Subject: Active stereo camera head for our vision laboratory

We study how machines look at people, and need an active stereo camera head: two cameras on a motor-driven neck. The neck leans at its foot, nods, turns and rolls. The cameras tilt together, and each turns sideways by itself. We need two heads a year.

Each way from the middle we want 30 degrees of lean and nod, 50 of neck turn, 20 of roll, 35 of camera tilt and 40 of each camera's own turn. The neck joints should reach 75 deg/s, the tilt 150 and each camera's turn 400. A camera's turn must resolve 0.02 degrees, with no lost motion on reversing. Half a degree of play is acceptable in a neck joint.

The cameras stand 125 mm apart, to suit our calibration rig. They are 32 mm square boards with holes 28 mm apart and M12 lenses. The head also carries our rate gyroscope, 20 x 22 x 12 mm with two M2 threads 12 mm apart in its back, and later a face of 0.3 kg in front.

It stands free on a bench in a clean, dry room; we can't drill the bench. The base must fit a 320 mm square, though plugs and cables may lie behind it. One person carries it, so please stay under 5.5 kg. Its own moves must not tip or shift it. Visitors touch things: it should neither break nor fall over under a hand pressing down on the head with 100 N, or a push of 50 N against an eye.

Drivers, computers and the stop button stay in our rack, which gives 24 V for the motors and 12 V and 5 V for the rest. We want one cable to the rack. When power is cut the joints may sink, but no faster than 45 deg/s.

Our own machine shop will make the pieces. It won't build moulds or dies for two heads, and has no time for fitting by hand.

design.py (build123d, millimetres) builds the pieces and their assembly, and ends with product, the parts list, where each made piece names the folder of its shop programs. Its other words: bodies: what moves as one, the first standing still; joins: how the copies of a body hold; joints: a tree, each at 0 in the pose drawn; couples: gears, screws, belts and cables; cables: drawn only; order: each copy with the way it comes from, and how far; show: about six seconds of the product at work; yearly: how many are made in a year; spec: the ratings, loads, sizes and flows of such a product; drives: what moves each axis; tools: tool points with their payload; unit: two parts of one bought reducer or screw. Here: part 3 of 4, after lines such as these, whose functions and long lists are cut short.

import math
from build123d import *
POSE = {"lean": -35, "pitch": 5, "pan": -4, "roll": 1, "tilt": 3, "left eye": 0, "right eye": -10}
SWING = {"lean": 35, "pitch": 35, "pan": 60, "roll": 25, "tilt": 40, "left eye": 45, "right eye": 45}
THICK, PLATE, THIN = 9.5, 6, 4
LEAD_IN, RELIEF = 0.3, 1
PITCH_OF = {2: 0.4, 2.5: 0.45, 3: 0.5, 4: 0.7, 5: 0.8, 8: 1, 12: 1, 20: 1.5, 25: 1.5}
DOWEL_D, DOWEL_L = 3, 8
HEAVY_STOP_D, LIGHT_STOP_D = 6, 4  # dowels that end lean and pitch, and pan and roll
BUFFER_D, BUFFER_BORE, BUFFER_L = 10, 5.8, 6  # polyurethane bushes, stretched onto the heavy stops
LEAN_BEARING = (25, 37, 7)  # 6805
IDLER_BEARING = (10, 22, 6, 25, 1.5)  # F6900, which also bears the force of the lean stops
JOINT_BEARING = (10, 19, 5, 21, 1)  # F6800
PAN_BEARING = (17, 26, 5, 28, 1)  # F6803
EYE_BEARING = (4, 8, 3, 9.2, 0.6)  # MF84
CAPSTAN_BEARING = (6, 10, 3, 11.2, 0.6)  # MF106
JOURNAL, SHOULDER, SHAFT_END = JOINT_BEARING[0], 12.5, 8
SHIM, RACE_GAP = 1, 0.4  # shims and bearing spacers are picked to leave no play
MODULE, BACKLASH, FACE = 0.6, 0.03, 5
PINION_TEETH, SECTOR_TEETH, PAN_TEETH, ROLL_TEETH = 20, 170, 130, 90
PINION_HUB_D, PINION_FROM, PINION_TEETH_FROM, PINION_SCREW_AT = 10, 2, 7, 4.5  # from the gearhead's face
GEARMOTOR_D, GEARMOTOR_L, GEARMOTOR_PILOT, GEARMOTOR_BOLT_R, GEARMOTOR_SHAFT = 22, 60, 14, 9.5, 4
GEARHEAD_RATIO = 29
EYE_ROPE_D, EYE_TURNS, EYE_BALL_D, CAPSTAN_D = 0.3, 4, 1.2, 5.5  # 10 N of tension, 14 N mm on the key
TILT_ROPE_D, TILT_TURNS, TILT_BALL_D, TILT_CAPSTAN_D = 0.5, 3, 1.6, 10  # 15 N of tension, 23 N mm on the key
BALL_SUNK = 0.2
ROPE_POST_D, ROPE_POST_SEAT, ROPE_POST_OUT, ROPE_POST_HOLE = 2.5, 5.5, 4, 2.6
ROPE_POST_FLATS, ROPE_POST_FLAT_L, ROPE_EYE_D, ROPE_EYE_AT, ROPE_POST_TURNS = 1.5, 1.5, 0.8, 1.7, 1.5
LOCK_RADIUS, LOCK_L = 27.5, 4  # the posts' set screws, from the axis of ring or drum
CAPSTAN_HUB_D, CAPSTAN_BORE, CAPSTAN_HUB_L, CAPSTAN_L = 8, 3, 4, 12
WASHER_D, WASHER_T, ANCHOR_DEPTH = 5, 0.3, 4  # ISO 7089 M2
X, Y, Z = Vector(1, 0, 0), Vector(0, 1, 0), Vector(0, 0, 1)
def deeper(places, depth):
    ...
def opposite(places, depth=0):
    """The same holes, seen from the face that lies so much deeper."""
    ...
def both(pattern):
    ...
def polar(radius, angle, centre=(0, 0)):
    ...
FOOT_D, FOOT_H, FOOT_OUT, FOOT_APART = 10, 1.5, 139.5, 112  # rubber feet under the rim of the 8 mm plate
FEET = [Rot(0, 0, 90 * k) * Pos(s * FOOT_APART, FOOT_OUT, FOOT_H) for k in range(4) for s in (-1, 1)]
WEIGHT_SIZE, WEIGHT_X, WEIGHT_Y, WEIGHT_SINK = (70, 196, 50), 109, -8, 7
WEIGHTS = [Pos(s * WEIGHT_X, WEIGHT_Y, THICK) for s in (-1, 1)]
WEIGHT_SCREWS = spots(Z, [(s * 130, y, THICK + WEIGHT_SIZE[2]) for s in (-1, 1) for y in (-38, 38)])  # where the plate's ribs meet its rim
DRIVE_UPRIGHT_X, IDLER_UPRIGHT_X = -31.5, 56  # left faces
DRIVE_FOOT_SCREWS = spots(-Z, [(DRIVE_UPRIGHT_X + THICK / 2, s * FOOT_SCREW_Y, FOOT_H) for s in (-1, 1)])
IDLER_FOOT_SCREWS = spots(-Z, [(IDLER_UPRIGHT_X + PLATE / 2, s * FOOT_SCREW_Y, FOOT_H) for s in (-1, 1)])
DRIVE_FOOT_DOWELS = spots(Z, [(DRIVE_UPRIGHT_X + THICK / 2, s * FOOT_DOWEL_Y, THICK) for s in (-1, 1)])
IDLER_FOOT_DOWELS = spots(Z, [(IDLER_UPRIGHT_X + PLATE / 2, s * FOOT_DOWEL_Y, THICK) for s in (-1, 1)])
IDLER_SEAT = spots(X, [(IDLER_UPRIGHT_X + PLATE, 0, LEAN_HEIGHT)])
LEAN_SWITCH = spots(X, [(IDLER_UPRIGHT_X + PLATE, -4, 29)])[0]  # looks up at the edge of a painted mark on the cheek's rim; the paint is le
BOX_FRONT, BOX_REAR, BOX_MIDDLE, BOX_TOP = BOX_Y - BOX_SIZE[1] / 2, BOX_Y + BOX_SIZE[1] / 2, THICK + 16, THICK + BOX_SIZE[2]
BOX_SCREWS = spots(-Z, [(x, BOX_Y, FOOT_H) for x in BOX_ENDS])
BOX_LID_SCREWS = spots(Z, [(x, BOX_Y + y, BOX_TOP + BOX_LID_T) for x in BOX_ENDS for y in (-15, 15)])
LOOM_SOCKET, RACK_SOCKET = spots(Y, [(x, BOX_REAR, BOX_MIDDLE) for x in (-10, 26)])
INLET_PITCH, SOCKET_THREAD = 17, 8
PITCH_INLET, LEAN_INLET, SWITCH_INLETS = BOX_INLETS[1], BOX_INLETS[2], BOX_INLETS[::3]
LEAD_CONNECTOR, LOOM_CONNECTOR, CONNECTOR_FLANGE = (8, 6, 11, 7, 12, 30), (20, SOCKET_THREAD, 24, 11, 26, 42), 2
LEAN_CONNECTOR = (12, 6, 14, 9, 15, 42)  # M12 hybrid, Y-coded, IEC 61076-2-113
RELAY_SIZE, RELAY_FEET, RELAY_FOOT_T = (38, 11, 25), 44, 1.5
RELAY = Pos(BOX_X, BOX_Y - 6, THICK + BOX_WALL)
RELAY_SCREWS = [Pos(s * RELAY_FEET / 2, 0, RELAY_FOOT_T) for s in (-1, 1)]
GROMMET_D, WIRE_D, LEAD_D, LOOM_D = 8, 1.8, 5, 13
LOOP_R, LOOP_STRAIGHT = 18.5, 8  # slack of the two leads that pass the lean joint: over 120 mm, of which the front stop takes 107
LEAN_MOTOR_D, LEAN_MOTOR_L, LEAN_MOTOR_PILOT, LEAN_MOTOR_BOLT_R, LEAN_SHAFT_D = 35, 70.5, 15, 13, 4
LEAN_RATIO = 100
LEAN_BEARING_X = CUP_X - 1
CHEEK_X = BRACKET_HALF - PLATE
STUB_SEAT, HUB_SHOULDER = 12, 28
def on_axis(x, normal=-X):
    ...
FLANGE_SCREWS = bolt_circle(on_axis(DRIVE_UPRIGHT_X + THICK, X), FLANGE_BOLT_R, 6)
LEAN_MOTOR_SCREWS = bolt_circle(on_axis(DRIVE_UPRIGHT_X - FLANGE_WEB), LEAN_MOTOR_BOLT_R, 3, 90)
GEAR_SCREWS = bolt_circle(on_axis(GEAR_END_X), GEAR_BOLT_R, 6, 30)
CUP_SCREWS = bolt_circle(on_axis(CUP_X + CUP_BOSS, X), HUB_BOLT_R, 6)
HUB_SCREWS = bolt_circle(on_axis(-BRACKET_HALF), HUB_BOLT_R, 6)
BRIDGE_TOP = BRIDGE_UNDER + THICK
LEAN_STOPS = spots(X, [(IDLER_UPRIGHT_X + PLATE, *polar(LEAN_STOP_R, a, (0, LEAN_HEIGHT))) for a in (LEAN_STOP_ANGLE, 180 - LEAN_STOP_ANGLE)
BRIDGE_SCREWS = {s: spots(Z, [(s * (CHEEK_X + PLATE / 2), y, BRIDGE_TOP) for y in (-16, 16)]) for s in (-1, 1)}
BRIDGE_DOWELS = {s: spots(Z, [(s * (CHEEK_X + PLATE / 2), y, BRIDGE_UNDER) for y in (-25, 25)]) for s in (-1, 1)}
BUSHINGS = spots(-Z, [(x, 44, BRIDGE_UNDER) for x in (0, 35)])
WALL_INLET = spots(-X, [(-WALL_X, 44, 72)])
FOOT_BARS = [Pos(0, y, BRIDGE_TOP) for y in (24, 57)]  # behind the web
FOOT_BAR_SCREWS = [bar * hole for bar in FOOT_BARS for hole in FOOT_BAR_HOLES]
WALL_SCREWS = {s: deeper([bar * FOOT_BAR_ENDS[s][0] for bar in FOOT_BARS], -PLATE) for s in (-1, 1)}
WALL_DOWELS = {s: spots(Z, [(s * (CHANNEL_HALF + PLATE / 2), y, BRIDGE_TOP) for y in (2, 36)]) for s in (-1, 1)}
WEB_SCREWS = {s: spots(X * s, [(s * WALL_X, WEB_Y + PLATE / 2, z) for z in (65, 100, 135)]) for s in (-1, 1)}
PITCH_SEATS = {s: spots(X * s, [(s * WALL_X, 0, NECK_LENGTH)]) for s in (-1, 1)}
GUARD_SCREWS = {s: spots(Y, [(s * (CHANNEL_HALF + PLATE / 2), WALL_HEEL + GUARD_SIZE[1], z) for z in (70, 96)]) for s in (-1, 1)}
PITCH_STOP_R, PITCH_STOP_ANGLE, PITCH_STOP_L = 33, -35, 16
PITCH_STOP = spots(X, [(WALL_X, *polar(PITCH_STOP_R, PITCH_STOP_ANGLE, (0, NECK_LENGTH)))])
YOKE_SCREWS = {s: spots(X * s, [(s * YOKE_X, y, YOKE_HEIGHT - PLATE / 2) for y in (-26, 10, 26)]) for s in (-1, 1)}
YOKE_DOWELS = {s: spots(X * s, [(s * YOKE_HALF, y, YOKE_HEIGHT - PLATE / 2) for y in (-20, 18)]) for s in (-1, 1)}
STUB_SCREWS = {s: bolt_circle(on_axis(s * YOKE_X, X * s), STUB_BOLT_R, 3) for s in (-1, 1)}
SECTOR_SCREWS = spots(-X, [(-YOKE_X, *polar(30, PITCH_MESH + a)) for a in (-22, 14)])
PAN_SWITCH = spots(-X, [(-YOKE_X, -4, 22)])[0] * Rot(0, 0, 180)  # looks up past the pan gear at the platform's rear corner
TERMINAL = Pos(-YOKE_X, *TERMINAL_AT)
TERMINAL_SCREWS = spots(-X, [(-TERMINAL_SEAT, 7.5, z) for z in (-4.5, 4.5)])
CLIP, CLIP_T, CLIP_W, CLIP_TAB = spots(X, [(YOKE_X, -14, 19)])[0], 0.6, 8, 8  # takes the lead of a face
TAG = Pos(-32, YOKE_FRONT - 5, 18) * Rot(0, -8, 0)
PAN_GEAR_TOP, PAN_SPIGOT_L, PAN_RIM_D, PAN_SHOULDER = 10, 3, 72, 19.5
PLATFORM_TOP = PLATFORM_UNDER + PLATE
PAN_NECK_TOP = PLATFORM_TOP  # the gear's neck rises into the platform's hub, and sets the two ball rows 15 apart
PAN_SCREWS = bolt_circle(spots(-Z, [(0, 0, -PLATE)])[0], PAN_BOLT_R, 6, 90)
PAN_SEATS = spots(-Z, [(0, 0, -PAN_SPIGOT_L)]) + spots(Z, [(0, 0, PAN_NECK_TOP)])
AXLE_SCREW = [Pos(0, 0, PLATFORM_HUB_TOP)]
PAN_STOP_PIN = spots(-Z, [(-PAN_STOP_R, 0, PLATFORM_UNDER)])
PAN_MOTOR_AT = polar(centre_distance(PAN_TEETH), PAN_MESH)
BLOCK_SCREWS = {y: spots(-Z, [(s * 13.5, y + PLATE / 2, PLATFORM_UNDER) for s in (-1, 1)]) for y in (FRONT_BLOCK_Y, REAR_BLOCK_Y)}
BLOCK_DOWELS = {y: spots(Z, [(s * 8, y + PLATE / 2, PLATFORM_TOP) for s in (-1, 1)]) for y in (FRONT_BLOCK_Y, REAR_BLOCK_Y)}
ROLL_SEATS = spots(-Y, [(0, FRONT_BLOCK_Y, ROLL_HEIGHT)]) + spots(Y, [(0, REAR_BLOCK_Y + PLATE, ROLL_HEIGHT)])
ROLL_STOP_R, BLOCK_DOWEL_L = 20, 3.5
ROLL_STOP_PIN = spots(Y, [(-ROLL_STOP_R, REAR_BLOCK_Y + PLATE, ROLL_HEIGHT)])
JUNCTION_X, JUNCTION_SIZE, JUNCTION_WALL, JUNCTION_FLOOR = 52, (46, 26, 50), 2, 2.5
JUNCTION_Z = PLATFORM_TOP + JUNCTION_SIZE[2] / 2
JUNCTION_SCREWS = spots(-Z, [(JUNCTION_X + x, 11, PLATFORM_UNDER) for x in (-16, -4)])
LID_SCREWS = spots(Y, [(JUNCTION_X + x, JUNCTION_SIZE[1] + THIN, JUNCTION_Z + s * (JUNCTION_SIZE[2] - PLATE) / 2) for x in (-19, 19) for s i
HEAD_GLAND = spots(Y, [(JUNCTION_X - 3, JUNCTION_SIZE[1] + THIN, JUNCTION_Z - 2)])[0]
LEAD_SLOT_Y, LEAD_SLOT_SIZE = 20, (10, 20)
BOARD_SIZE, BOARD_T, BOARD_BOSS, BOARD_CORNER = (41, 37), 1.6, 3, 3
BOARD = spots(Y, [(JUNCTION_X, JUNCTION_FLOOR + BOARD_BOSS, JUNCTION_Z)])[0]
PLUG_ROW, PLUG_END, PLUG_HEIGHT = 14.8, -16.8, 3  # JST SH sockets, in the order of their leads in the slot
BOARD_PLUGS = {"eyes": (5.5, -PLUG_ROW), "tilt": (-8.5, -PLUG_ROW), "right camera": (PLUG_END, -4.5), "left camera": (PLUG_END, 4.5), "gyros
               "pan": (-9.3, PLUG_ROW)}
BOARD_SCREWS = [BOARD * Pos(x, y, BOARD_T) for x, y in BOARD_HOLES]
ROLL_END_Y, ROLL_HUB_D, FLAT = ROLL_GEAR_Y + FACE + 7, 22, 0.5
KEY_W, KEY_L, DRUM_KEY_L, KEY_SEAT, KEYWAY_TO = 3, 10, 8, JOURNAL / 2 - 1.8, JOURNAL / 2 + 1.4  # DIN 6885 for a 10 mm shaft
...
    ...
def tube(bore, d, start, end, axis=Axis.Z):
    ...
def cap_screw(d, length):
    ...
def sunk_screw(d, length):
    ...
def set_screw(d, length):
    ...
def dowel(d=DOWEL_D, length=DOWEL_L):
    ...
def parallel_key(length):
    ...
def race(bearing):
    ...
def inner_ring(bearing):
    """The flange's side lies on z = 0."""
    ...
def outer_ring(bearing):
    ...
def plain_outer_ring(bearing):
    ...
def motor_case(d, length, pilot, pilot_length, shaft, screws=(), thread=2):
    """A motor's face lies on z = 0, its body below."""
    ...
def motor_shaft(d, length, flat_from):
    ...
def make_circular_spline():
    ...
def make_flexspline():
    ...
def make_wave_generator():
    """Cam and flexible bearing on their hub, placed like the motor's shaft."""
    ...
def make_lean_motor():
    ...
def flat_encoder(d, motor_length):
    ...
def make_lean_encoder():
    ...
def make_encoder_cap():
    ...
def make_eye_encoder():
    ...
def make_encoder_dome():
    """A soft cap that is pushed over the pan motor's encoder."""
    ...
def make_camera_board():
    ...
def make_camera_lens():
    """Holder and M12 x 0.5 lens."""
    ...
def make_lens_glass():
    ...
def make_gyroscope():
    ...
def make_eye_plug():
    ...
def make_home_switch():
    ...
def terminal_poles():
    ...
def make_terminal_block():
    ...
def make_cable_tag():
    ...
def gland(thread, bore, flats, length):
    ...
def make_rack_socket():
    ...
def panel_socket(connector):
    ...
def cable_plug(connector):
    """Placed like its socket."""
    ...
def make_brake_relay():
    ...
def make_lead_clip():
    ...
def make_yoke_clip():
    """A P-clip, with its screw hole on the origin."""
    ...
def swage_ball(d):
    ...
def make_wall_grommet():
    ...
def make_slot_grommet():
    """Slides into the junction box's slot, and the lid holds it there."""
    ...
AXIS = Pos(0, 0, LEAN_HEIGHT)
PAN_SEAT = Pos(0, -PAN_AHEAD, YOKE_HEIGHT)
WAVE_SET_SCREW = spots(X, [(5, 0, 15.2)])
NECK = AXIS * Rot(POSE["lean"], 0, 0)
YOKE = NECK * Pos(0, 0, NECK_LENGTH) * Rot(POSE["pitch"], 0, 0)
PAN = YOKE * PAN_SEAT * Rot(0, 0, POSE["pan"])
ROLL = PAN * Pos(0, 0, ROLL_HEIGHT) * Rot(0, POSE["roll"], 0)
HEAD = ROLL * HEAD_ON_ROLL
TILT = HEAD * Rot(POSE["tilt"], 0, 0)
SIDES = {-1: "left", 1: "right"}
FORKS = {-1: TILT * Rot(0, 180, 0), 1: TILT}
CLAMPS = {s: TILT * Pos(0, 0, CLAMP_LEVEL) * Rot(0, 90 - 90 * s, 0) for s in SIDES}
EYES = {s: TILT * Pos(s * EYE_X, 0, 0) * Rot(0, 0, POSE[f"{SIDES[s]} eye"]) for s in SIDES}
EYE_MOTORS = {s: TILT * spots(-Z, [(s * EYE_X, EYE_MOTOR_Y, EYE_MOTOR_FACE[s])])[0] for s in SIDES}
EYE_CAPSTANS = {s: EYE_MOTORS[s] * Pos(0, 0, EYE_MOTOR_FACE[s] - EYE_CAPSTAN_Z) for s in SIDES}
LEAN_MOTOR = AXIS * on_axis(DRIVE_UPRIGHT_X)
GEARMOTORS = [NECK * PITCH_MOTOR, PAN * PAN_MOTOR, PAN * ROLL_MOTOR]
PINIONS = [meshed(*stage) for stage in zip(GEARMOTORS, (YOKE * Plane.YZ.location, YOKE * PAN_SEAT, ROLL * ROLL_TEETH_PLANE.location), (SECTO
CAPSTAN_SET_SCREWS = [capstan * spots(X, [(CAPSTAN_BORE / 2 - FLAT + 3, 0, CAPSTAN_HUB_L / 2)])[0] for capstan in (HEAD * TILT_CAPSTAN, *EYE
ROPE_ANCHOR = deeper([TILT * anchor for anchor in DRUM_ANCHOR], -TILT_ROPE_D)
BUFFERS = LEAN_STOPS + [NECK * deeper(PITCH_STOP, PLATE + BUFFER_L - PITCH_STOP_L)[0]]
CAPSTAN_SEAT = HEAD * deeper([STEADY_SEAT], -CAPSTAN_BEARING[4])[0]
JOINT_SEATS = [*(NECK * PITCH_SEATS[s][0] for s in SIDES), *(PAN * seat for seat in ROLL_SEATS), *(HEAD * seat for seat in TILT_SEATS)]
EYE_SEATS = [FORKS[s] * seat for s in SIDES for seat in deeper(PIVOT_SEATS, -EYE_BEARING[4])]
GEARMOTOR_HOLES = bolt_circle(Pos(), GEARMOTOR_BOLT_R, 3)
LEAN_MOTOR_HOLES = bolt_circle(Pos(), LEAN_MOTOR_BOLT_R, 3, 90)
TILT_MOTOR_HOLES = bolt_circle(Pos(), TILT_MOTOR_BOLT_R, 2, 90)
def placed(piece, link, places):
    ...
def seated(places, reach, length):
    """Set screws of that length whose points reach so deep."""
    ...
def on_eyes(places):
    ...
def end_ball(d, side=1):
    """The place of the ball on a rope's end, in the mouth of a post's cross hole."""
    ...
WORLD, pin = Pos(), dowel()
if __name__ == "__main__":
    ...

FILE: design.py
    m2x6, m2x8, m25x8, m3x10 = cap_screw(2, 6), cap_screw(2, 8), cap_screw(2.5, 8), cap_screw(3, 10)
    sunk_m25x8, sunk_m3x10, sunk_m3x12, sunk_m3x16 = sunk_screw(2.5, 8), sunk_screw(3, 10), sunk_screw(3, 12), sunk_screw(3, 16)
    assembly = Compound(children=[
        WORLD * make_base_plate(),  # Base plate-1
        WORLD * make_drive_upright(),  # Drive upright-1
        WORLD * make_idler_upright(),  # Idler upright-1
        *placed(revolved([(0, -FOOT_H), (FOOT_D, -FOOT_H, 0.8), (FOOT_D, 0), (0, 0)]), WORLD, FEET),  # Rubber foot
        WORLD * make_connector_box(),  # Connector box-1
        WORLD * make_connector_lid(),  # Connector lid-1
        *placed(cap_screw(2.5, 6), WORLD, BOX_LID_SCREWS),  # Connector lid screw
        RELAY * make_brake_relay(),  # Brake relay-1
        *placed(cap_screw(2, 4), RELAY, RELAY_SCREWS),  # Relay screw
        PITCH_INLET * panel_socket(LEAD_CONNECTOR),  # Motor socket-1
        PITCH_INLET * cable_plug(LEAD_CONNECTOR),  # Motor plug-1
        LEAN_INLET * panel_socket(LEAN_CONNECTOR),  # Lean socket-1
        LEAN_INLET * cable_plug(LEAN_CONNECTOR),  # Lean plug-1
        *placed(panel_socket(LEAD_CONNECTOR), WORLD, SWITCH_INLETS),  # Switch socket
        *placed(cable_plug(LEAD_CONNECTOR), WORLD, SWITCH_INLETS),  # Switch plug
        LOOM_SOCKET * panel_socket(LOOM_CONNECTOR),  # Loom socket-1
        LOOM_SOCKET * cable_plug(LOOM_CONNECTOR),  # Loom plug-1
        *placed(pin, WORLD, deeper(DRIVE_FOOT_DOWELS + IDLER_FOOT_DOWELS, DOWEL_L / 2)),  # Foot dowel
        *placed(sunk_screw(5, 20), WORLD, DRIVE_FOOT_SCREWS),  # Drive foot screw
        *placed(sunk_m3x16, WORLD, IDLER_FOOT_SCREWS + BOX_SCREWS),  # Base screw
        RACK_SOCKET * make_rack_socket(),  # Rack socket-1
        *placed(make_base_weight(), WORLD, WEIGHTS),  # Base weight
        *placed(cap_screw(5, 50), WORLD, deeper(WEIGHT_SCREWS, WEIGHT_SINK)),  # Weight screw
        PAN * HEAD_GLAND * gland(20, LOOM_D + 0.2, 24, 22),  # Loom gland-1
        *placed(dowel(HEAVY_STOP_D, 12), WORLD, deeper(LEAN_STOPS, PLATE)),  # Lean stop pin
        *placed(tube(BUFFER_BORE, BUFFER_D, 0, BUFFER_L), WORLD, BUFFERS),  # Stop buffer
        *placed(make_home_switch(), WORLD, [LEAN_SWITCH, YOKE * PAN_SWITCH]),  # Home switch
        *placed(cap_screw(2, 10), WORLD, switch_screws(LEAN_SWITCH) + switch_screws(YOKE * PAN_SWITCH)),  # Switch screw
        AXIS * make_gear_flange(),  # Gear flange-1
        LEAN_MOTOR * make_lean_motor(),  # Lean motor-1
        LEAN_MOTOR * make_lean_encoder(),  # Lean encoder-1
        LEAN_MOTOR * motor_shaft(LEAN_SHAFT_D, 17, 13),  # Lean motor shaft-1
        LEAN_MOTOR * make_wave_generator(),  # Wave generator-1
        LEAN_MOTOR * seated(WAVE_SET_SCREW, 5 - LEAN_SHAFT_D / 2 + FLAT, 3)[0] * set_screw(2.5, 3),  # Wave set screw-1
        AXIS * make_circular_spline(),  # Circular spline-1
        NECK * make_flexspline(),  # Flexspline-1
        AXIS * make_spacer_ring(),  # Spacer ring-1
        AXIS * make_bearing_cap(),  # Bearing cap-1
        NECK * make_output_hub(),  # Output hub-1
        AXIS * on_axis(LEAN_BEARING_X) * plain_outer_ring(LEAN_BEARING),  # Lean bearing outer-1
        AXIS * on_axis(LEAN_BEARING_X) * tube(LEAN_BEARING[0], race(LEAN_BEARING), 0, LEAN_BEARING[2]),  # Lean bearing inner-1
        AXIS * tube(LEAN_BEARING[0] + 0.1, HUB_SHOULDER, -CHEEK_X, LEAN_BEARING_X - LEAN_BEARING[2], Axis.X),  # Hub spacer-1
        *placed(m25x8, AXIS, LEAN_MOTOR_SCREWS),  # Lean motor screw
        *placed(cap_screw(2.5, 25), AXIS, GEAR_SCREWS),  # Gear screw
        *placed(cap_screw(3, 14), AXIS, FLANGE_SCREWS),  # Flange screw
        *placed(cap_screw(3, 6), NECK, CUP_SCREWS),  # Cup screw
        *placed(cap_screw(3, 12), NECK, HUB_SCREWS),  # Hub screw
        IDLER_SEAT[0] * outer_ring(IDLER_BEARING),  # Idler bearing outer-1
        IDLER_SEAT[0] * inner_ring(IDLER_BEARING),  # Idler bearing inner-1
        *placed(outer_ring(JOINT_BEARING), WORLD, JOINT_SEATS),  # Joint bearing outer
        *placed(inner_ring(JOINT_BEARING), WORLD, JOINT_SEATS),  # Joint bearing inner
        NECK * make_drive_cheek(),  # Drive cheek-1
        NECK * make_idler_cheek(),  # Idler cheek-1
        NECK * make_idler_stub(),  # Idler stub-1
        NECK * make_bridge(),  # Bridge-1
        *placed(pin, NECK, deeper(both(BRIDGE_DOWELS), DOWEL_L / 2)),  # Cheek dowel
        *placed(cap_screw(3, 16), NECK, both(BRIDGE_SCREWS)),  # Bridge screw
        *placed(gland(8, LEAD_D + 0.2, 11, 11), NECK, BUSHINGS),  # Lead gland
        NECK * make_motor_wall(),  # Motor wall-1
        NECK * WALL_INLET[0] * make_wall_grommet(),  # Wall grommet-1
        NECK * make_stop_wall(),  # Stop wall-1
        NECK * make_web(),  # Web-1
        *placed(pin, NECK, deeper(both(WALL_DOWELS), DOWEL_L / 2)),  # Wall dowel
        *placed(make_foot_bar(), NECK, FOOT_BARS),  # Foot bar
        *placed(cap_screw(3, 14), NECK, FOOT_BAR_SCREWS),  # Foot bar screw
        *placed(sunk_m3x12, NECK, both(WALL_SCREWS)),  # Wall screw
        *placed(sunk_m3x12, NECK, both(WEB_SCREWS)),  # Web screw
        NECK * make_guard(),  # Guard-1
        *placed(cap_screw(3, 6), NECK, both(GUARD_SCREWS)),  # Guard screw
        NECK * deeper(PITCH_STOP, PLATE)[0] * dowel(HEAVY_STOP_D, PITCH_STOP_L),  # Pitch stop pin-1
        *placed(motor_case(GEARMOTOR_D, GEARMOTOR_L, GEARMOTOR_PILOT, 1.5, GEARMOTOR_SHAFT, GEARMOTOR_HOLES), WORLD, GEARMOTORS),  # Neck gearmotor
        *placed(flat_encoder(GEARMOTOR_D, GEARMOTOR_L), WORLD, GEARMOTORS),  # Neck encoder
        PAN * Pos(*PAN_MOTOR_AT, PLATFORM_TOP) * make_encoder_dome(),  # Encoder dome-1
        *placed(motor_shaft(GEARMOTOR_SHAFT, PINION_TEETH_FROM + FACE, PINION_FROM + 0.5), WORLD, PINIONS),  # Gearmotor shaft
        *placed(make_pinion(), WORLD, PINIONS),  # Pinion
        *placed(set_screw(2.5, 3), WORLD, [p * seated(PINION_SET_SCREW, (PINION_HUB_D - GEARMOTOR_SHAFT) / 2 + FLAT, 3)[0] for p in PINIONS]),  # Pinion set screw
        *placed(m2x8, WORLD, [screw for motor in GEARMOTORS for screw in deeper(gearmotor_screws(motor), 2)]),  # Gearmotor screw
        YOKE * make_sector_plate(),  # Sector plate-1
        YOKE * make_stop_plate(),  # Stop plate-1
        YOKE * make_yoke_top(),  # Yoke top-1
        *placed(make_pitch_stub(), YOKE, [Rot(0, 180, 0), Pos()]),  # Pitch stub
        YOKE * make_pitch_sector(),  # Pitch sector-1
        *placed(sunk_m25x8, YOKE, both(STUB_SCREWS)),  # Stub screw
        *placed(sunk_screw(3, 8), YOKE, SECTOR_SCREWS),  # Sector screw
        *placed(pin, YOKE, deeper(both(YOKE_DOWELS), DOWEL_L / 2)),  # Yoke dowel
        *placed(m3x10, YOKE, both(YOKE_SCREWS)),  # Yoke screw
        YOKE * TERMINAL * make_terminal_block(),  # Terminal block-1
        *placed(cap_screw(2.5, 12), YOKE * TERMINAL, TERMINAL_SCREWS),  # Terminal screw
        *placed(set_screw(2, 3), YOKE * TERMINAL, deeper(terminal_poles(), 0.5)),  # Pole screw
        YOKE * TAG * make_cable_tag(),  # Cable tag-1
        YOKE * CLIP * make_yoke_clip(),  # Yoke clip-1
        YOKE * CLIP * Pos(0, 0, 2 * CLIP_T) * cap_screw(2.5, 5),  # Yoke clip screw-1
        YOKE * PAN_SEAT * make_pan_gear(),  # Pan gear-1
        *placed(sunk_m3x12, YOKE * PAN_SEAT, PAN_SCREWS),  # Pan gear screw
        *placed(outer_ring(PAN_BEARING), PAN, PAN_SEATS),  # Pan bearing outer
        *placed(inner_ring(PAN_BEARING), PAN, PAN_SEATS),  # Pan bearing inner
        PAN * tube(PAN_BEARING[0] + 0.1, PAN_SHOULDER, PAN_BEARING[2] - PAN_SPIGOT_L, PAN_NECK_TOP - PAN_BEARING[2]),  # Pan spacer-1
        PAN * make_pan_axle(),  # Pan axle-1
        PAN * make_platform(),  # Platform-1
        PAN * AXLE_SCREW[0] * sunk_screw(5, 12),  # Axle screw-1
        *placed(dowel(LIGHT_STOP_D, 10), PAN, deeper(PAN_STOP_PIN + ROLL_STOP_PIN, PLATE)),  # Stop pin
        PAN * make_front_block(),  # Front block-1
        PAN * make_rear_block(),  # Rear block-1
        *placed(pin, PAN, deeper(both(BLOCK_DOWELS), DOWEL_L - BLOCK_DOWEL_L)),  # Block dowel
        *placed(sunk_m3x12, PAN, both(BLOCK_SCREWS) + JUNCTION_SCREWS),  # Platform screw
        PAN * make_junction_box(),  # Junction box-1
        PAN * make_slot_grommet(),  # Slot grommet-1
        PAN * make_junction_lid(),  # Junction lid-1
        PAN * BOARD * make_head_board(),  # Head board-1
        *placed(m2x6, PAN, BOARD_SCREWS),  # Board screw
        *placed(m25x8, PAN, LID_SCREWS),  # Lid screw
        ROLL * make_roll_shaft(),  # Roll shaft-1
        ROLL * make_roll_gear(),  # Roll gear-1
        ROLL * KEY * parallel_key(KEY_L),  # Roll key-1
        ROLL * ROLL_END[0] * make_axle_cap(),  # Axle cap-1
        ROLL * deeper(ROLL_END, -AXLE_CAP_T)[0] * sunk_screw(4, 12),  # Roll end screw-1
        ROLL * seated(ROLL_SET_SCREW, ROLL_HUB_D / 2 - KEY_SEAT - KEY_W, 4)[0] * set_screw(3, 4),  # Roll set screw-1
        *placed(tube(JOURNAL + 0.1, SHOULDER, 0, SHIM), WORLD, [PAN * ROLL_SEATS[1], HEAD * TILT_SEATS[1], *(NECK * PITCH_SEATS[s][0] for s in SIDES)]),  # Shim ring
        *placed(sunk_m25x8, ROLL, ROLL_SCREWS),  # Roll flange screw
        HEAD * make_head_plate(),  # Head plate-1
        HEAD * make_post(),  # Post-1
        *placed(pin, HEAD, deeper(POST_DOWELS, DOWEL_L / 2) + deeper(FACE_PIN, DOWEL_L - 1)),  # Post dowel
        *placed(sunk_m3x10, HEAD, POST_SCREWS),  # Post screw
        HEAD * GYRO * make_gyroscope(),  # Gyroscope-1
        HEAD * EYE_PLUG * make_eye_plug(),  # Eye plug-1
        *placed(m2x8, HEAD, GYRO_SCREWS + PLUG_SCREWS),  # Gyro screw
        HEAD * TILT_MOTOR * motor_case(TILT_MOTOR_D, TILT_MOTOR_L, TILT_MOTOR_PILOT, 1, CAPSTAN_BORE, TILT_MOTOR_HOLES),  # Tilt gearmotor-1
        HEAD * TILT_MOTOR * flat_encoder(TILT_MOTOR_D, TILT_MOTOR_L),  # Tilt encoder-1
        HEAD * TILT_MOTOR * motor_shaft(CAPSTAN_BORE, 12, 4),  # Tilt motor shaft-1
        *placed(sunk_screw(2, 6), HEAD, TILT_MOTOR_SCREWS),  # Tilt motor screw
        HEAD * TILT_CAPSTAN * make_tilt_capstan(),  # Tilt capstan-1
        HEAD * make_capstan_bracket(),  # Capstan bracket-1
        CAPSTAN_SEAT * outer_ring(CAPSTAN_BEARING),  # Capstan bearing outer-1
        CAPSTAN_SEAT * inner_ring(CAPSTAN_BEARING),  # Capstan bearing inner-1
        *placed(cap_screw(2.5, 25), HEAD, STEADY_SCREWS),  # Bracket screw
        HEAD * TILT_CAPSTAN * deeper(TILT_BALL, BALL_SUNK)[0] * swage_ball(TILT_BALL_D),  # Tilt rope ball-1
        *placed(swage_ball(EYE_BALL_D), WORLD, [c * deeper(EYE_BALL, BALL_SUNK)[0] for c in EYE_CAPSTANS.values()]),  # Eye rope ball
        TILT * DRUM_POST[0] * end_ball(TILT_BALL_D, -1) * swage_ball(TILT_BALL_D),  # Tilt rope ball-2
        *placed(swage_ball(EYE_BALL_D), WORLD, [post * end_ball(EYE_BALL_D) for post in on_eyes(ROPE_POSTS)]),  # Eye rope ball
        *placed(make_eye_capstan(), WORLD, EYE_CAPSTANS.values()),  # Eye capstan
        *placed(set_screw(2, 3), WORLD, CAPSTAN_SET_SCREWS),  # Capstan set screw
        HEAD * STOP_SCREW[0] * make_stop_screw(),  # Stop screw-1
        TILT * make_tilt_shaft(),  # Tilt shaft-1
        TILT * make_tilt_drum(),  # Tilt drum-1
        TILT * DRUM_KEY * parallel_key(DRUM_KEY_L),  # Drum key-1
        TILT * seated(DRUM_SET_SCREW, STEP_D / 2 - KEY_SEAT - KEY_W, 5)[0] * set_screw(2.5, 5),  # Drum set screw-1
        ROPE_ANCHOR[0] * tube(2.2, WASHER_D, 0, WASHER_T),  # Rope washer-1
        deeper(ROPE_ANCHOR, -WASHER_T)[0] * cap_screw(2, 4),  # Rope screw-1
        *placed(make_eye_fork(), WORLD, FORKS.values()),  # Eye fork
        *placed(set_screw(3, 5), WORLD, [f * seated(FORK_SET_SCREW, LUG_R - SHAFT_END / 2 + FLAT * (s < 0), 5)[0] for s, f in FORKS.items()]),  # Fork set screw
        *placed(cap_screw(2.5, 30), WORLD, [f * FORK_PINCH[0] for f in FORKS.values()]),  # Fork pinch screw
        *placed(make_lead_clip(), TILT, LEAD_CLIPS.values()),  # Lead clip
        *placed(pin, WORLD, [f * deeper(EYE_STOP, FORK_BAR + DOWEL_L / 2)[0] for f in FORKS.values()]),  # Eye stop pin
        *placed(outer_ring(EYE_BEARING), WORLD, EYE_SEATS),  # Eye bearing outer
        *placed(inner_ring(EYE_BEARING), WORLD, EYE_SEATS),  # Eye bearing inner
        *placed(make_motor_clamp(), WORLD, CLAMPS.values()),  # Motor clamp
        *placed(m25x8, WORLD, [c * screw for c in CLAMPS.values() for screw in CLAMP_SCREWS]),  # Clamp screw
        *placed(cap_screw(2.5, 10), WORLD, [c * PINCH_SCREW[0] for c in CLAMPS.values()]),  # Pinch screw
        *placed(motor_case(EYE_MOTOR_D, EYE_MOTOR_L, 8, 1, CAPSTAN_BORE), WORLD, EYE_MOTORS.values()),  # Eye motor
        *placed(make_eye_encoder(), WORLD, EYE_MOTORS.values()),  # Eye encoder
        *placed(make_encoder_cap(), WORLD, deeper(EYE_MOTORS.values(), EYE_MOTOR_L + EYE_ENCODER_L)),  # Encoder cap
        *placed(motor_shaft(CAPSTAN_BORE, 14, 1.5), WORLD, EYE_MOTORS.values()),  # Eye motor shaft
        *placed(make_camera_frame(), WORLD, EYES.values()),  # Camera frame
        *placed(make_half_ring(), WORLD, EYES.values()),  # Half ring
        *placed(make_tie_plate(), WORLD, on_eyes(TIES)),  # Tie plate
        *placed(m2x6, WORLD, on_eyes(deeper(TIE_HOLES_AT, -TIE_T))),  # Tie screw
        *placed(make_rope_post(), WORLD, on_eyes(ROPE_POSTS) + [TILT * DRUM_POST[0]]),  # Rope post
        *placed(set_screw(2, LOCK_L), WORLD, on_eyes(seated(RING_LOCKS, (RING_H - ROPE_POST_D) / 2, LOCK_L))),  # Post lock screw
        TILT * seated(DRUM_POST_LOCK, DRUM_L - DRUM_POST_X - ROPE_POST_D / 2, LOCK_L)[0] * set_screw(2, LOCK_L),  # Post lock screw-5
        *placed(make_pivot_screw(), WORLD, on_eyes(PIVOTS)),  # Pivot screw
        *placed(tube(EYE_BEARING[0] + 0.05, PIVOT_HEAD_D, 0, PIVOT_NECK - EYE_BEARING[2]), WORLD, on_eyes(PIVOTS)),  # Pivot spacer
        *placed(make_camera_board(), WORLD, EYES.values()),  # Camera board
        *placed(make_camera_lens(), WORLD, EYES.values()),  # Camera lens
        *placed(make_lens_glass(), WORLD, EYES.values()),  # Lens glass
        *placed(tube(2.2, 4, 0, CAMERA_SPACER), WORLD, on_eyes(CAMERA_SPOTS)),  # Camera spacer
        *placed(cap_screw(2, 12), WORLD, on_eyes(deeper(CAMERA_SPOTS, -CAMERA_SPACER - BOARD_T))),  # Camera screw
    ])


# ================================================================ the product
def copies(name, *numbers):
    """copies("Pin", 3) are Pin-1 to Pin-3; copies("Pin", 4, 6) are Pin-4 to Pin-6."""
    return [f"{name}-{k}" for k in range(numbers[0] if len(numbers) > 1 else 1, numbers[-1] + 1)]


def first(*names):
    return [f"{name}-1" for name in names]


def point(link, *at):
    return [round(v, 3) for v in (link * Pos(*at)).position]


def way(link, direction):
    return [round(v, 5) for v in ((link * Pos(Vector(direction).normalized())).position - link.position)]


def put(names, link=None, direction=Z, travel=30):
    step = {"put": [names] if isinstance(names, str) else names}
    return step | {"from": way(link, direction), "travel": travel} if link else step


def group(name, *steps):
    return {"group": name, "steps": list(steps)}


def rings(kind, k):
    return [f"{kind} bearing outer-{k}", f"{kind} bearing inner-{k}"]


def cable(d, finish, *runs):
    """Each run is a body, its link and points on it; the cable curves evenly through them, or passes the way that follows a point."""
    stations = [(body, Vector(point(link, *at[:3])), way(link, at[3]) if len(at) > 3 else None) for body, link, *points in runs for at in points]
    through = []
    for k, (body, at, heading) in enumerate(stations):
        if not heading:
            before, after = at - stations[k - 1][1], stations[k + 1][1] - at
            heading = way(GROUND, before / before.length ** 2 + after / after.length ** 2)
        through.append([body, list(at), heading])
    return {"d": d, "finish": finish, "through": through}


def rope(d, bodies, plane, drum_d, capstan_d, centres, mesh, turns, anchors, levels, start, *end):
    """A wire rope from its post round the drum, crosswise to the capstan, round that and back to its other end. Angles and levels lie in the plane."""
    (drum, carrier, capstan), big, small = bodies, (drum_d + d) / 2, (capstan_d + d) / 2
    leave = math.degrees(math.acos((big + small) / centres))
    on_rim = lambda a, level: (*polar(big, a), level, (*polar(1, a - 90), 0))
    wound = []
    for anchor, level, s in zip(anchors, levels, (1, -1)):
        span = abs(anchor - mesh) - leave - max(SWING["tilt"], SWING["left eye"])  # this much never unwinds
        steps = math.ceil(span / 70)
        wound.append([on_rim(anchor - s * span * k / steps, level) for k in range(steps + 1)][::s])
    coil = [(*polar(small, a := mesh + 180 + leave + (360 * turns - 2 * leave) * (part := k / (4 * turns)), polar(centres, mesh)), levels[0] + (levels[1] - levels[0]) * part, (*polar(1, a + 90), 0))
            for k in range(4 * turns + 1)]
    return cable(d, BRIGHT, (drum, *start), (drum, plane, *wound[0]), (carrier, plane, on_rim(mesh + leave, levels[0])), (capstan, plane, *coil),
                 (carrier, plane, on_rim(mesh - leave, levels[1])), (drum, plane, *wound[1]), *((drum, *run) for run in end))


def on_post(post, d, ball, side=1, sense=1):
    """A rope's end on a post, from its ball through the cross hole and down to the rim, which it follows along the post's x axis; sense -1 lists it the other way."""
    r, steps = (ROPE_POST_D + d) / 2, round(4 * ROPE_POST_TURNS)
    level = lambda k: d / 2 + d * k / 4 if k <= 4 else 1.5 * d + (ROPE_EYE_AT - 1.5 * d) * (k - 4) / (steps - 4)  # the last turn lies close, under the ball
    tail = (*end_ball(ball, side).position, Y * (-side * sense))
    turns = [(*polar(r, side * 90 * (k + 1)), level(k), (*polar(sense, side * 90 * k), 0)) for k in range(steps, -1, -1)]
    return post, *[tail, *turns][::sense]

def to_board(plug, aside=0):
    """The last stretch of a lead of the head: through the junction box's slot, above or below the others, and down to its plug."""
    wall, z = JUNCTION_X - JUNCTION_SIZE[0] / 2, JUNCTION_Z + (3 - list(BOARD_PLUGS).index(plug)) * (WIRE_D + 0.5)
    end = (BOARD * Pos(*BOARD_PLUGS[plug], BOARD_T + PLUG_HEIGHT)).position
    over = [(wall + 12, LEAD_SLOT_Y + aside, (z + 2 * end.Z) / 3), (end.X - 6, LEAD_SLOT_Y - 2 + aside, end.Z)] if end.X > wall + 20 else []
    return "platform", PAN, (wall - 5, LEAD_SLOT_Y + aside, z, X), (wall - 1, LEAD_SLOT_Y + aside, z, X), *over, (end.X + aside, end.Y, end.Z, -Y)


def to_plug(socket, connector=LEAD_CONNECTOR):
    """The end of a lead on the base, in the back of its plug."""
    return "base", socket, (0, 0, CONNECTOR_FLANGE + connector[-1], -Z)


def behind(socket, connector=LEAD_CONNECTOR, x=0, y=0, sense=-1):
    """The end of a wire on the back of a socket in the connector box."""
    return "base", socket, (x, y, -connector[1], Z * sense)


def on_relay(x, side):
    return "base", RELAY, (x, side * RELAY_SIZE[1] / 2, BOX_MIDDLE - RELAY.position.Z, Y)


def through_clip(s):
    return "forks", TILT * LEAD_CLIPS[s], *((k * s * LEAD_CLIP_SIZE[0] / 2, 0, LEAD_CLIP_AT, -s * X) for k in (1, -1))


def through_bridge(k):
    x, y, z = BUSHINGS[k].position
    return "neck", NECK, (x, y, BRIDGE_TOP, -Z), (x, y, z - 12, -Z)


def over_lean(k, socket):
    """Out of its gland in the bridge a lead runs forward, turns down and back behind the lean motor, and rises to its plug; it moves across as it goes."""
    bridge, plug = through_bridge(k), to_plug(socket)
    start, end = (Vector(point(link, *points[-1][:3])) for _, link, *points in (bridge, plug))
    leave = JernArc((start.Y, start.Z), polar(1, POSE["lean"] - 90), LOOP_R, -90 - POSE["lean"])
    turn = JernArc(leave @ 1 - X * LOOP_STRAIGHT, -X, LOOP_R, 180)
    climb = math.degrees(math.acos(1 - (end.Z - (turn @ 1).Y) / (2 * LOOP_R)))
    rise = JernArc((end.Y - polar(2 * LOOP_R, climb)[1], (turn @ 1).Y), X, LOOP_R, climb)
    runs = [leave, Line(leave @ 1, turn @ 0), turn, Line(turn @ 1, rise @ 0), rise, JernArc(rise @ 1, rise % 1, LOOP_R, -climb)]
    across, length, loop = end.X - start.X, sum(run.length for run in runs), []
    for n, run in enumerate(runs):
        steps = math.ceil(run.length / (LOOP_R / 4))
        for t in (j / steps for j in range(n == 0, steps)):
            part, at, heading = (sum(before.length for before in runs[:n]) + t * run.length) / length, run @ t, run % t
            loop.append((start.X + across * part ** 2 * (3 - 2 * part), at.X, at.Y, (across * 6 * part * (1 - part) / length, heading.X, heading.Y)))
    return bridge, ("base", GROUND, *loop), plug


def hinge(name, on, moves, link, axis):
    limits = {"range": [-SWING[name] - POSE[name], SWING[name] - POSE[name]]} if name in SWING else {}
    return {"name": name, "type": "hinge", "on": on, "moves": moves, "at": point(link, 0, 0, 0), "axis": way(link, axis)} | limits


def made(*names, material="aluminium 6061-T6", finish="aluminium", **more):
    return {name: {"folder": name.lower().replace(" ", "_"), "material": material, "finish": finish} | more for name in names}


def bought(what, *names, **more):
    return {name: {"bought": what, "finish": BRIGHT} | more for name in names}


def threads(places, d, depth, male=False):
    return [{"male": male, "d": d, "pitch": PITCH_OF[d], "from": point(place, 0, 0, 0), "to": point(place, 0, 0, -depth)} for place in places]


def socket_threads(connector):
    thread, inside, _, nose, *_ = connector
    return threads([Pos()], thread, inside, True) + threads([Pos(0, 0, CONNECTOR_FLANGE + nose)], thread, nose, True)


def plug_threads(connector):
    return threads(opposite([Pos()], -CONNECTOR_FLANGE - 1), connector[0], connector[3] - 1)


def eye_steps(k, s):
    fork, eye, clamp = FORKS[s], EYES[s], CLAMPS[s]
    some = lambda name, each: copies(name, each * (k - 1) + 1, each * k)
    return [
        group(f"camera {k}", put(f"Camera frame-{k}"), put(some("Camera spacer", 4), eye, Y), put([f"Camera board-{k}", f"Camera lens-{k}", f"Lens glass-{k}"], eye, Y),
              put(some("Camera screw", 4), eye, Y)),
        group(f"ring {k}", put(f"Half ring-{k}"), put(f"Rope post-{2 * k - 1}", eye, -X), put(f"Rope post-{2 * k}", eye, X), put(some("Post lock screw", 2), eye)),
        group(f"eye drive {k}", put([f"{name}-{k}" for name in ("Eye motor", "Eye encoder", "Encoder cap", "Eye motor shaft")]),
              put(f"Eye capstan-{k}", EYE_MOTORS[s]), put(f"Capstan set screw-{k + 1}", EYE_MOTORS[s], X), put(f"Eye rope ball-{k}", EYE_MOTORS[s], Y)),
        group(f"eye {k}", put(f"Eye fork-{k}"), put(f"Eye stop pin-{k}", fork, -Z), put(f"@camera {k}", eye, -Y, 40),
              put(f"Pivot spacer-{2 * k - 1}", eye), put(f"Pivot spacer-{2 * k}", eye, -Z), put(rings("Eye", 2 * k - 1), fork), put(rings("Eye", 2 * k), fork, -Z),
              put(f"Pivot screw-{2 * k - 1}", eye), put(f"Pivot screw-{2 * k}", eye, -Z), put(f"@ring {k}", eye, Y, 45), put(some("Tie plate", 2), eye, -Y), put(some("Tie screw", 8), eye, -Y),
              put(f"Motor clamp-{k}", clamp, Y), put(some("Clamp screw", 2), clamp, Y), put(f"@eye drive {k}", TILT, Z, 50), put(f"Pinch screw-{k}", clamp, X),
              *(put(f"Eye rope ball-{2 * k + n}", eye * post, Y, 3) for n, post in enumerate(ROPE_POSTS, 1)), put(f"Lead clip-{k}", TILT))]


def gearmotor_steps(k):
    return group(f"gearmotor {k}", put([f"Neck gearmotor-{k}", f"Neck encoder-{k}", f"Gearmotor shaft-{k}"]), put(f"Pinion-{k}", PINIONS[k - 1]),
                 put(f"Pinion set screw-{k}", PINIONS[k - 1], X))


def eye_body(k):
    some = lambda name, each: copies(name, each * (k - 1) + 1, each * k)
    return [f"{name}-{k}" for name in ("Camera frame", "Half ring", "Camera board", "Camera lens", "Lens glass")] + [
        *some("Tie plate", 2), *some("Tie screw", 8), *some("Rope post", 2), *some("Pivot screw", 2), *some("Pivot spacer", 2), *some("Camera spacer", 4), *some("Camera screw", 4),
        *some("Eye bearing inner", 2), *some("Post lock screw", 2), *copies("Eye rope ball", 2 * k + 1, 2 * k + 2)]


GROUND = Pos()
STEEL, BRIGHT, BLACK, BLUISH = "stainless steel 303", "stainless steel", "#26262a anodised aluminium", "#46566e rubber"
TILT_GEARING, EYE_GEARING = (DRUM_D + TILT_ROPE_D) / (TILT_CAPSTAN_D + TILT_ROPE_D), (2 * RING_R + EYE_ROPE_D) / (CAPSTAN_D + EYE_ROPE_D)
GEARHEAD_TORQUE = 0.012 * GEARHEAD_RATIO * 0.7 * 0.95  # N m at the pinion: 12 mN m, gearhead 70 %, spur stage 95 %
TILT_TORQUE = 0.0035 * TILT_RATIO * 0.7 * TILT_GEARING * 0.95  # 3.5 mN m, gearhead 70 %, rope 95 %
EYE_TORQUE = 0.008 * EYE_GEARING * 0.95
STRAIN_WAVE = "strain wave reducer set, size 14, 100:1"
LEAN_UNIT = "DC servo motor 35 mm, 24 V 60 W, 85 mN m, with 1024-line encoder"
NECK_UNIT = "DC gear motor 22 mm, 24 V 11 W, 29:1, with 512-line encoder"
TILT_UNIT = "DC gear motor 16 mm, 24 V 3 W, 19:1, with 512-line encoder"
EYE_UNIT = "DC servo motor 20 mm, 24 V 6 W, 8 mN m, ball bearings for 12 N radial, with 1024-line encoder"
CAMERA_UNIT = "colour CCD board camera 32 x 32, 12 V 1.2 W, external sync, with M12 lens"

product = {
    "name": "K2 active stereo vision head",
    "yearly": 2,
    "pieces": {
        **made("Base plate", "Drive upright", "Idler upright", "Gear flange", "Drive cheek", "Idler cheek", "Bridge", "Motor wall", "Stop wall", "Web", "Sector plate", "Stop plate", "Yoke top",
               "Foot bar", "Platform", "Front block", "Rear block", "Tilt drum", "Eye fork", "Motor clamp", "Tie plate", "Capstan bracket"),
        **made("Camera frame", threads=threads(PIVOTS, 3, FRAME_SEAT - WINDOW / 2)),
        **made("Spacer ring", "Bearing cap", "Output hub", "Idler stub", "Pitch stub", "Pinion", "Pan axle", "Axle cap", "Roll shaft", "Tilt shaft", "Tilt capstan", "Eye capstan",
               "Rope post", material=STEEL, finish=BRIGHT),
        **made("Pivot screw", material=STEEL, finish=BRIGHT, threads=threads([Pos()], 3, PIVOT_THREAD, True)),
        **made("Connector box", "Junction box", "Junction lid", "Head plate", finish=BLACK), **made("Connector lid", material="aluminium 5052-H32", finish=BLACK),
        **made("Post", finish="#9a927c anodised aluminium", threads=threads(STOP_SCREW, 4, STOP_THREAD)),
        **made("Half ring", finish="#55565c anodised aluminium"), **made("Guard", material="aluminium 5052-H32"), **made("Pan gear", "Roll gear", material="aluminium 7075-T6"),
        **made("Pitch sector", material="aluminium 7075-T6", finish="#4a4a4c anodised aluminium"),
        **made("Stop screw", material="brass C360", finish="#8f8058 brass", threads=threads([Pos(0, 0, -RELIEF)], 4, STOP_THREAD - RELIEF, True)),
        **made("Head board", material="FR4", finish="green"), **made("Base weight", material="steel", finish="blackened steel"),
        **bought(LEAN_UNIT, "Lean motor", finish="#3a3632 paint", grams=340, threads=threads(LEAN_MOTOR_HOLES, 2.5, 5)),
        **bought(LEAN_UNIT, "Lean encoder", finish="black plastic", grams=18), **bought(LEAN_UNIT, "Lean motor shaft", finish="steel", material="steel"),
        **bought(STRAIN_WAVE, "Circular spline", finish=BRIGHT, grams=46), **bought(STRAIN_WAVE, "Flexspline", finish="steel", grams=10),
        **bought(STRAIN_WAVE, "Wave generator", finish="steel", grams=28, threads=threads(WAVE_SET_SCREW, 2.5, 3)),
        **bought(NECK_UNIT, "Neck gearmotor", finish="#2c2c30 paint", grams=107, threads=threads(GEARMOTOR_HOLES, 2, 5)),
        **bought(NECK_UNIT, "Gearmotor shaft", finish="steel", material="steel"), **bought(NECK_UNIT, "Neck encoder", finish="black plastic", grams=3),
        **bought("domed rubber end cap for 22 mm", "Encoder dome", finish="black rubber", material="rubber"), **bought(TILT_UNIT, "Tilt encoder", finish="black plastic", grams=2),
        **bought(TILT_UNIT, "Tilt gearmotor", finish="#2c2c30 paint", grams=43, threads=threads(TILT_MOTOR_HOLES, 2, 5)), **bought(TILT_UNIT, "Tilt motor shaft", finish="steel", material="steel"),
        **bought(EYE_UNIT, "Eye motor", finish="#2c2c30 paint", grams=48), **bought(EYE_UNIT, "Eye encoder", finish="white plastic", grams=5),
        **bought(EYE_UNIT, "Encoder cap", finish="black plastic", grams=1), **bought(EYE_UNIT, "Eye motor shaft", finish="steel", material="steel"),
        **bought(CAMERA_UNIT, "Camera board", finish="#263c22 plastic", grams=7), **bought(CAMERA_UNIT, "Camera lens", finish="black plastic", grams=6),
        **bought(CAMERA_UNIT, "Lens glass", finish="#1c2236 glass", material="glass"),
        **bought("three-axis rate gyroscope, 12 V 0.5 W, serial output", "Gyroscope", finish="black plastic", grams=15, threads=threads(opposite([Pos(*hole) for hole in GYRO_HOLES]), 2, 5)),
        **bought("keyed 12-way panel plug", "Eye plug", finish="#a8968a plastic", grams=2, threads=threads(opposite(PLUG_HOLES), 2, 5)),
        **bought("reflective optical home switch, 5 V, 2 to 22 mm", "Home switch", finish="black plastic", grams=3),
        **bought("nylon terminal block, 2 poles and screen", "Terminal block", finish="#d8d4c8 plastic", grams=5, threads=threads(terminal_poles(), 2, 4)),
        **bought("cable tag", "Cable tag", finish="white plastic", grams=1),
        **bought("circular panel socket, 48 poles of 2.5 A, keyed, M25 x 1.5", "Rack socket", finish="nickel", grams=45, threads=threads([Pos()], 25, SOCKET_THREAD, True)),
        **bought("circular panel socket, 31 poles of 2.5 A, keyed, M20 x 1.5", "Loom socket", finish="nickel", grams=22, threads=socket_threads(LOOM_CONNECTOR)),
        **bought("circular plug, 31 crimp poles, keyed, for 13 mm cable", "Loom plug", finish="black plastic", grams=30, threads=plug_threads(LOOM_CONNECTOR)),
        **bought("M12 hybrid panel socket, Y-coded, 4 poles of 6 A and 4 signal poles, keyed", "Lean socket", finish="nickel", grams=9, threads=socket_threads(LEAN_CONNECTOR)),
        **bought("M12 hybrid plug, Y-coded, 4 poles of 6 A and 4 signal poles, keyed", "Lean plug", finish="black plastic", grams=13, threads=plug_threads(LEAN_CONNECTOR)),
        **bought("M8 panel socket, 8 poles of 1.5 A, keyed", "Motor socket", finish="nickel", grams=4, threads=socket_threads(LEAD_CONNECTOR)),
        **bought("M8 plug, 8 poles of 1.5 A, keyed, field-wired", "Motor plug", finish="black plastic", grams=7, threads=plug_threads(LEAD_CONNECTOR)),
        **bought("M8 panel socket, 3 poles, keyed", "Switch socket", finish="nickel", grams=4, threads=socket_threads(LEAD_CONNECTOR)),
        **bought("M8 plug, 3 poles, keyed, field-wired", "Switch plug", finish="black plastic", grams=7, threads=plug_threads(LEAD_CONNECTOR)),
        **bought("flange relay, four changeover contacts of 5 A, coil 24 V 0.7 W with diode", "Brake relay", finish="black plastic", grams=18),
        **bought("FOOT 10x1.5", "Rubber foot", finish="black rubber", material="rubber"),
        **bought("polyurethane bush 6 x 10 x 6, 90 Shore A", "Stop buffer", finish="#c9c9c4 rubber", material="rubber"),
        **bought("self-adhesive nylon cable clip for 2 mm", "Lead clip", finish="white plastic", material="PA6"), **bought("P-clip for 5 mm", "Yoke clip", material="stainless steel"),
        **bought("swage ball 1.2 for 0.3 mm rope", "Eye rope ball", material="stainless steel"), **bought("swage ball 1.6 for 0.5 mm rope", "Tilt rope ball", material="stainless steel"),
        **bought("cable gland M20 x 1.5 for 13 mm", "Loom gland", finish="black plastic", grams=9, threads=threads([Pos()], 20, 8, True)),
        **bought("cable gland M8 x 1 for 3 to 5 mm, nickel-plated brass", "Lead gland", finish="nickel", grams=5, threads=threads([Pos()], 8, 3.2, True)),
        **bought("grommet 5 x 8 x 6", "Wall grommet", finish="black rubber", material="rubber"),
        **bought("open-slot grommet 20 x 10 for a 2 mm wall", "Slot grommet", finish="black rubber", material="rubber"),
        **bought("BEARING 6805", "Lean bearing outer", "Lean bearing inner"),
        **bought("flanged ball bearing F6900ZZ 10 x 22 x 6", "Idler bearing outer", "Idler bearing inner", finish="steel", material="steel"),
        **bought("flanged ball bearing F6800ZZ 10 x 19 x 5", "Joint bearing outer", "Joint bearing inner", finish="steel", material="steel"),
        **bought("flanged ball bearing F6803ZZ 17 x 26 x 5", "Pan bearing outer", "Pan bearing inner", finish="steel", material="steel"),
        **bought("flanged ball bearing MF84ZZ 4 x 8 x 3", "Eye bearing outer", "Eye bearing inner", finish="steel", material="steel"),
        **bought("flanged ball bearing MF106ZZ 6 x 10 x 3", "Capstan bearing outer", "Capstan bearing inner", finish="steel", material="steel"),
        **bought("parallel key DIN 6885 A 3 x 3 x 8", "Drum key", finish="steel", material="steel"),
        **bought("shim ring 10 x 12.5 x 1", "Shim ring", finish="steel", material="steel"), **bought("spacer 2.2 x 4 x 7", "Camera spacer", finish="brass", material="brass"),
        **bought("bearing spacer 25 x 28 x 4", "Hub spacer", material="steel"), **bought("bearing spacer 17 x 19.5 x 10", "Pan spacer", material="steel"),
        **bought("bearing spacer 4 x 5.2 x 6.6", "Pivot spacer", material="steel"), **bought("parallel key DIN 6885 A 3 x 3 x 10", "Roll key", finish="steel", material="steel"),
        **bought("ISO2338 3x8", "Foot dowel", "Cheek dowel", "Wall dowel", "Yoke dowel", "Block dowel", "Post dowel", "Eye stop pin"),
        **bought("ISO2338 4x10", "Stop pin"), **bought("ISO2338 6x12", "Lean stop pin"), **bought("ISO2338 6x16", "Pitch stop pin"), **bought("ISO7089 M2", "Rope washer"),
        **bought("ISO10642 M5x20", "Drive foot screw"), **bought("ISO10642 M5x12", "Axle screw"), **bought("ISO10642 M3x16", "Base screw"),
        **bought("ISO10642 M4x12", "Roll end screw"), **bought("ISO4762 M2.5x30", "Fork pinch screw"), **bought("ISO4762 M2.5x6", "Connector lid screw"), **bought("ISO4762 M2.5x5", "Yoke clip screw"),
        **bought("ISO10642 M3x12", "Wall screw", "Web screw", "Pan gear screw", "Platform screw"), **bought("ISO10642 M3x10", "Post screw"), **bought("ISO10642 M3x8", "Sector screw"),
        **bought("ISO10642 M2.5x8", "Stub screw", "Roll flange screw"), **bought("ISO10642 M2x6", "Tilt motor screw"),
        **bought("ISO4762 M5x50", "Weight screw"), **bought("ISO4762 M3x16", "Bridge screw"), **bought("ISO4762 M3x14", "Flange screw", "Foot bar screw"), **bought("ISO4762 M3x12", "Hub screw", finish="blackened steel"),
        **bought("ISO4762 M3x10", "Yoke screw"), **bought("ISO4762 M3x6", "Cup screw", "Guard screw"), **bought("ISO4762 M2.5x25", "Gear screw", "Bracket screw"), **bought("ISO4762 M2.5x12", "Terminal screw"),
        **bought("ISO4762 M2.5x10", "Pinch screw"), **bought("ISO4762 M2.5x8", "Lean motor screw", "Lid screw", "Clamp screw"), **bought("ISO4762 M2x10", "Switch screw", finish="blackened steel"),
        **bought("ISO4762 M2x12", "Camera screw"), **bought("ISO4762 M2x8", "Gearmotor screw", "Gyro screw"), **bought("ISO4762 M2x6", "Board screw"),
        **bought("ISO4762 M2x6", "Tie screw", finish="blackened steel"), **bought("ISO4762 M2x4", "Rope screw", "Relay screw"), **bought("ISO4026 M3x5", "Fork set screw"), **bought("ISO4026 M3x4", "Roll set screw"),
        **bought("ISO4026 M2.5x5", "Drum set screw"), **bought("ISO4026 M2.5x3", "Wave set screw", "Pinion set screw"), **bought("ISO4026 M2x4", "Post lock screw", finish="blackened steel"),
        **bought("ISO4026 M2x3", "Capstan set screw", "Pole screw", finish="blackened steel"),
    },
    "bodies": {
        "base": first("Base plate"),
        "lean rotor": first("Lean motor shaft", "Wave generator", "Wave set screw"),
        "neck": first("Flexspline", "Output hub", "Lean bearing inner", "Hub spacer", "Idler bearing inner", "Drive cheek", "Idler cheek", "Idler stub", "Bridge", "Motor wall", "Stop wall", "Web",
                      "Guard", "Pitch stop pin", "Neck gearmotor", "Neck encoder", "Wall grommet") + ["Stop buffer-3"]
        + copies("Cup screw", 6) + copies("Hub screw", 6) + copies("Cheek dowel", 4) + copies("Bridge screw", 4) + copies("Lead gland", 2) + copies("Wall dowel", 4) + copies("Wall screw", 4)
        + copies("Foot bar", 2) + copies("Foot bar screw", 4) + copies("Web screw", 6) + copies("Guard screw", 4) + copies("Gearmotor screw", 3) + copies("Joint bearing outer", 2),
        "yoke": first("Sector plate", "Stop plate", "Yoke top", "Pitch sector", "Terminal block", "Cable tag", "Yoke clip", "Yoke clip screw", "Pan gear") + ["Home switch-2"] + copies("Switch screw", 3, 4)
        + copies("Pitch stub", 2) + copies("Shim ring", 3, 4) + copies("Joint bearing inner", 2) + copies("Stub screw", 6) + copies("Sector screw", 2) + copies("Yoke dowel", 4)
        + copies("Yoke screw", 6) + copies("Terminal screw", 2) + copies("Pole screw", 2) + copies("Pan gear screw", 6) + copies("Pan bearing outer", 2),
        "platform": first("Pan axle", "Pan spacer", "Platform", "Axle screw", "Front block", "Rear block", "Junction box", "Slot grommet", "Junction lid", "Head board", "Encoder dome", "Loom gland")
        + copies("Neck encoder", 2, 3) + copies("Pan bearing inner", 2) + copies("Stop pin", 2) + copies("Block dowel", 4) + copies("Platform screw", 6) + copies("Board screw", 4) + copies("Lid screw", 4)
        + copies("Neck gearmotor", 2, 3) + copies("Gearmotor screw", 4, 9) + copies("Joint bearing outer", 3, 4),
        "head": first("Roll shaft", "Roll key", "Roll gear", "Roll set screw", "Shim ring", "Head plate", "Post", "Gyroscope", "Eye plug", "Tilt gearmotor", "Stop screw")
        + first("Axle cap", "Roll end screw", "Tilt encoder", "Capstan bracket", "Capstan bearing outer") + copies("Bracket screw", 2)
        + copies("Joint bearing inner", 3, 4) + copies("Roll flange screw", 3) + copies("Post dowel", 3) + copies("Post screw", 2) + copies("Gyro screw", 4) + copies("Tilt motor screw", 2)
        + copies("Joint bearing outer", 5, 6),
        "forks": first("Tilt shaft", "Tilt drum", "Drum key", "Drum set screw", "Rope washer", "Rope screw") + ["Shim ring-2", "Rope post-5", "Post lock screw-5", "Tilt rope ball-2"]
        + copies("Joint bearing inner", 5, 6) + copies("Eye bearing outer", 4) + copies("Clamp screw", 4)
        + [copy for name in ("Eye fork", "Eye stop pin", "Fork set screw", "Fork pinch screw", "Lead clip", "Motor clamp", "Pinch screw", "Eye motor", "Eye encoder", "Encoder cap")
           for copy in copies(name, 2)],
        "left camera": eye_body(1), "right camera": eye_body(2),
        **{f"{name} pinion": [f"Gearmotor shaft-{k}", f"Pinion-{k}", f"Pinion set screw-{k}"] for k, name in enumerate(("pitch", "pan", "roll"), 1)},
        "tilt capstan": first("Tilt motor shaft", "Tilt capstan", "Capstan set screw", "Capstan bearing inner", "Tilt rope ball"),
        **{f"{name} capstan": [f"Eye motor shaft-{k}", f"Eye capstan-{k}", f"Capstan set screw-{k + 1}", f"Eye rope ball-{k}"] for k, name in enumerate(SIDES.values(), 1)},
    },
    "joins": [
        *([dowel_copy, holder, "press"] for holder, dowels in (
            ("Base plate-1", copies("Foot dowel", 4)), ("Drive cheek-1", copies("Cheek dowel", 2)), ("Idler cheek-1", copies("Cheek dowel", 3, 4)), ("Bridge-1", copies("Wall dowel", 4)),
            ("Yoke top-1", copies("Yoke dowel", 4)), ("Platform-1", copies("Block dowel", 4) + ["Stop pin-1"]), ("Rear block-1", ["Stop pin-2"]),
            ("Post-1", copies("Post dowel", 3)), ("Idler upright-1", copies("Lean stop pin", 2)), ("Stop wall-1", ["Pitch stop pin-1"]),
            ("Eye fork-1", ["Eye stop pin-1"]), ("Eye fork-2", ["Eye stop pin-2"])) for dowel_copy in dowels),
        *([f"Joint bearing outer-{k}", f"{holder}-1", "press"] for k, holder in enumerate(("Motor wall", "Stop wall", "Front block", "Rear block", "Post", "Post"), 1)),
        *([f"Pan bearing outer-{k}", "Pan gear-1", "press"] for k in (1, 2)),
        *([f"Eye bearing outer-{k}", f"Eye fork-{(k + 1) // 2}", "press"] for k in (1, 2, 3, 4)),
        ["Lean bearing inner-1", "Output hub-1", "press"], ["Idler stub-1", "Idler cheek-1", "press"], ["Idler bearing outer-1", "Idler upright-1", "press"],
        *([f"Eye motor-{k}", f"Motor clamp-{k}", "clamp"] for k in (1, 2)), *([f"Eye fork-{k}", "Tilt shaft-1", "clamp"] for k in (1, 2)),
        ["Capstan bearing outer-1", "Capstan bracket-1", "press"], ["Encoder dome-1", "Neck gearmotor-2", "press"],
        *([buffer, stop, "press"] for buffer, stop in zip(copies("Stop buffer", 3), copies("Lean stop pin", 2) + first("Pitch stop pin"))),
        *([foot, "Base plate-1", "glue"] for foot in copies("Rubber foot", len(FEET))), *([f"Lead clip-{k}", f"Eye fork-{k}", "glue"] for k in (1, 2)),
    ],
    "joints": [
        hinge("lean", "base", "neck", AXIS, X), hinge("pitch", "neck", "yoke", YOKE, X), hinge("pan", "yoke", "platform", PAN, Z), hinge("roll", "platform", "head", ROLL, Y),
        hinge("tilt", "head", "forks", TILT, X), hinge("left eye", "forks", "left camera", EYES[-1], Z), hinge("right eye", "forks", "right camera", EYES[1], Z),
        hinge("lean rotor", "base", "lean rotor", AXIS * Pos(DRIVE_UPRIGHT_X, 0, 0), X),
        *(hinge(f"{name} pinion", on, f"{name} pinion", motor, Z) for name, on, motor in zip(("pitch", "pan", "roll"), ("neck", "platform", "platform"), GEARMOTORS)),
        hinge("tilt capstan", "head", "tilt capstan", HEAD * TILT_MOTOR, Z),
        *(hinge(f"{name} capstan", "forks", f"{name} capstan", EYE_MOTORS[s], -Z) for s, name in SIDES.items()),
    ],
    "couples": [
        {"follows": "lean rotor", "drive": "lean", "ratio": -LEAN_RATIO, "between": ["Wave generator-1", "Flexspline-1"], "unit": True},
        {"follows": "pitch pinion", "drive": "pitch", "ratio": SECTOR_TEETH / PINION_TEETH, "between": ["Pinion-1", "Pitch sector-1"]},
        {"follows": "pan pinion", "drive": "pan", "ratio": -PAN_TEETH / PINION_TEETH, "between": ["Pinion-2", "Pan gear-1"]},
        {"follows": "roll pinion", "drive": "roll", "ratio": -ROLL_TEETH / PINION_TEETH, "between": ["Pinion-3", "Roll gear-1"]},
        {"follows": "tilt capstan", "drive": "tilt", "ratio": -TILT_GEARING, "cable": True},
        *({"follows": f"{name} capstan", "drive": f"{name} eye", "ratio": -EYE_GEARING, "cable": True} for name in SIDES.values()),
    ],
    "drives": [
        {"joint": "lean", "by": ["Lean motor-1", "Lean motor shaft-1"], "rated": 5.4, "peak": 12, "speed": 90},
        *({"joint": name, "by": [f"Neck gearmotor-{k}", f"Gearmotor shaft-{k}"], "rated": round(GEARHEAD_TORQUE * teeth / PINION_TEETH, 2),
          "peak": round(2 * GEARHEAD_TORQUE * teeth / PINION_TEETH, 2), "speed": speed}
          for k, (name, teeth, speed) in enumerate((("pitch", SECTOR_TEETH, 105), ("pan", PAN_TEETH, 122), ("roll", ROLL_TEETH, 147)), 1)),
        {"joint": "tilt", "by": ["Tilt gearmotor-1", "Tilt motor shaft-1"], "rated": round(TILT_TORQUE, 3), "peak": round(2 * TILT_TORQUE, 3), "speed": 189},
        *({"joint": f"{name} eye", "by": [f"Eye motor-{k}", f"Eye motor shaft-{k}"], "rated": round(EYE_TORQUE, 3), "peak": round(2.5 * EYE_TORQUE, 3), "speed": 455}
          for k, name in enumerate(SIDES.values(), 1)),
    ],
    "tools": [{"on": "Post-1", "at": point(HEAD, 0, -DRUM_D / 2, 0), "payload_kg": 0.3}],
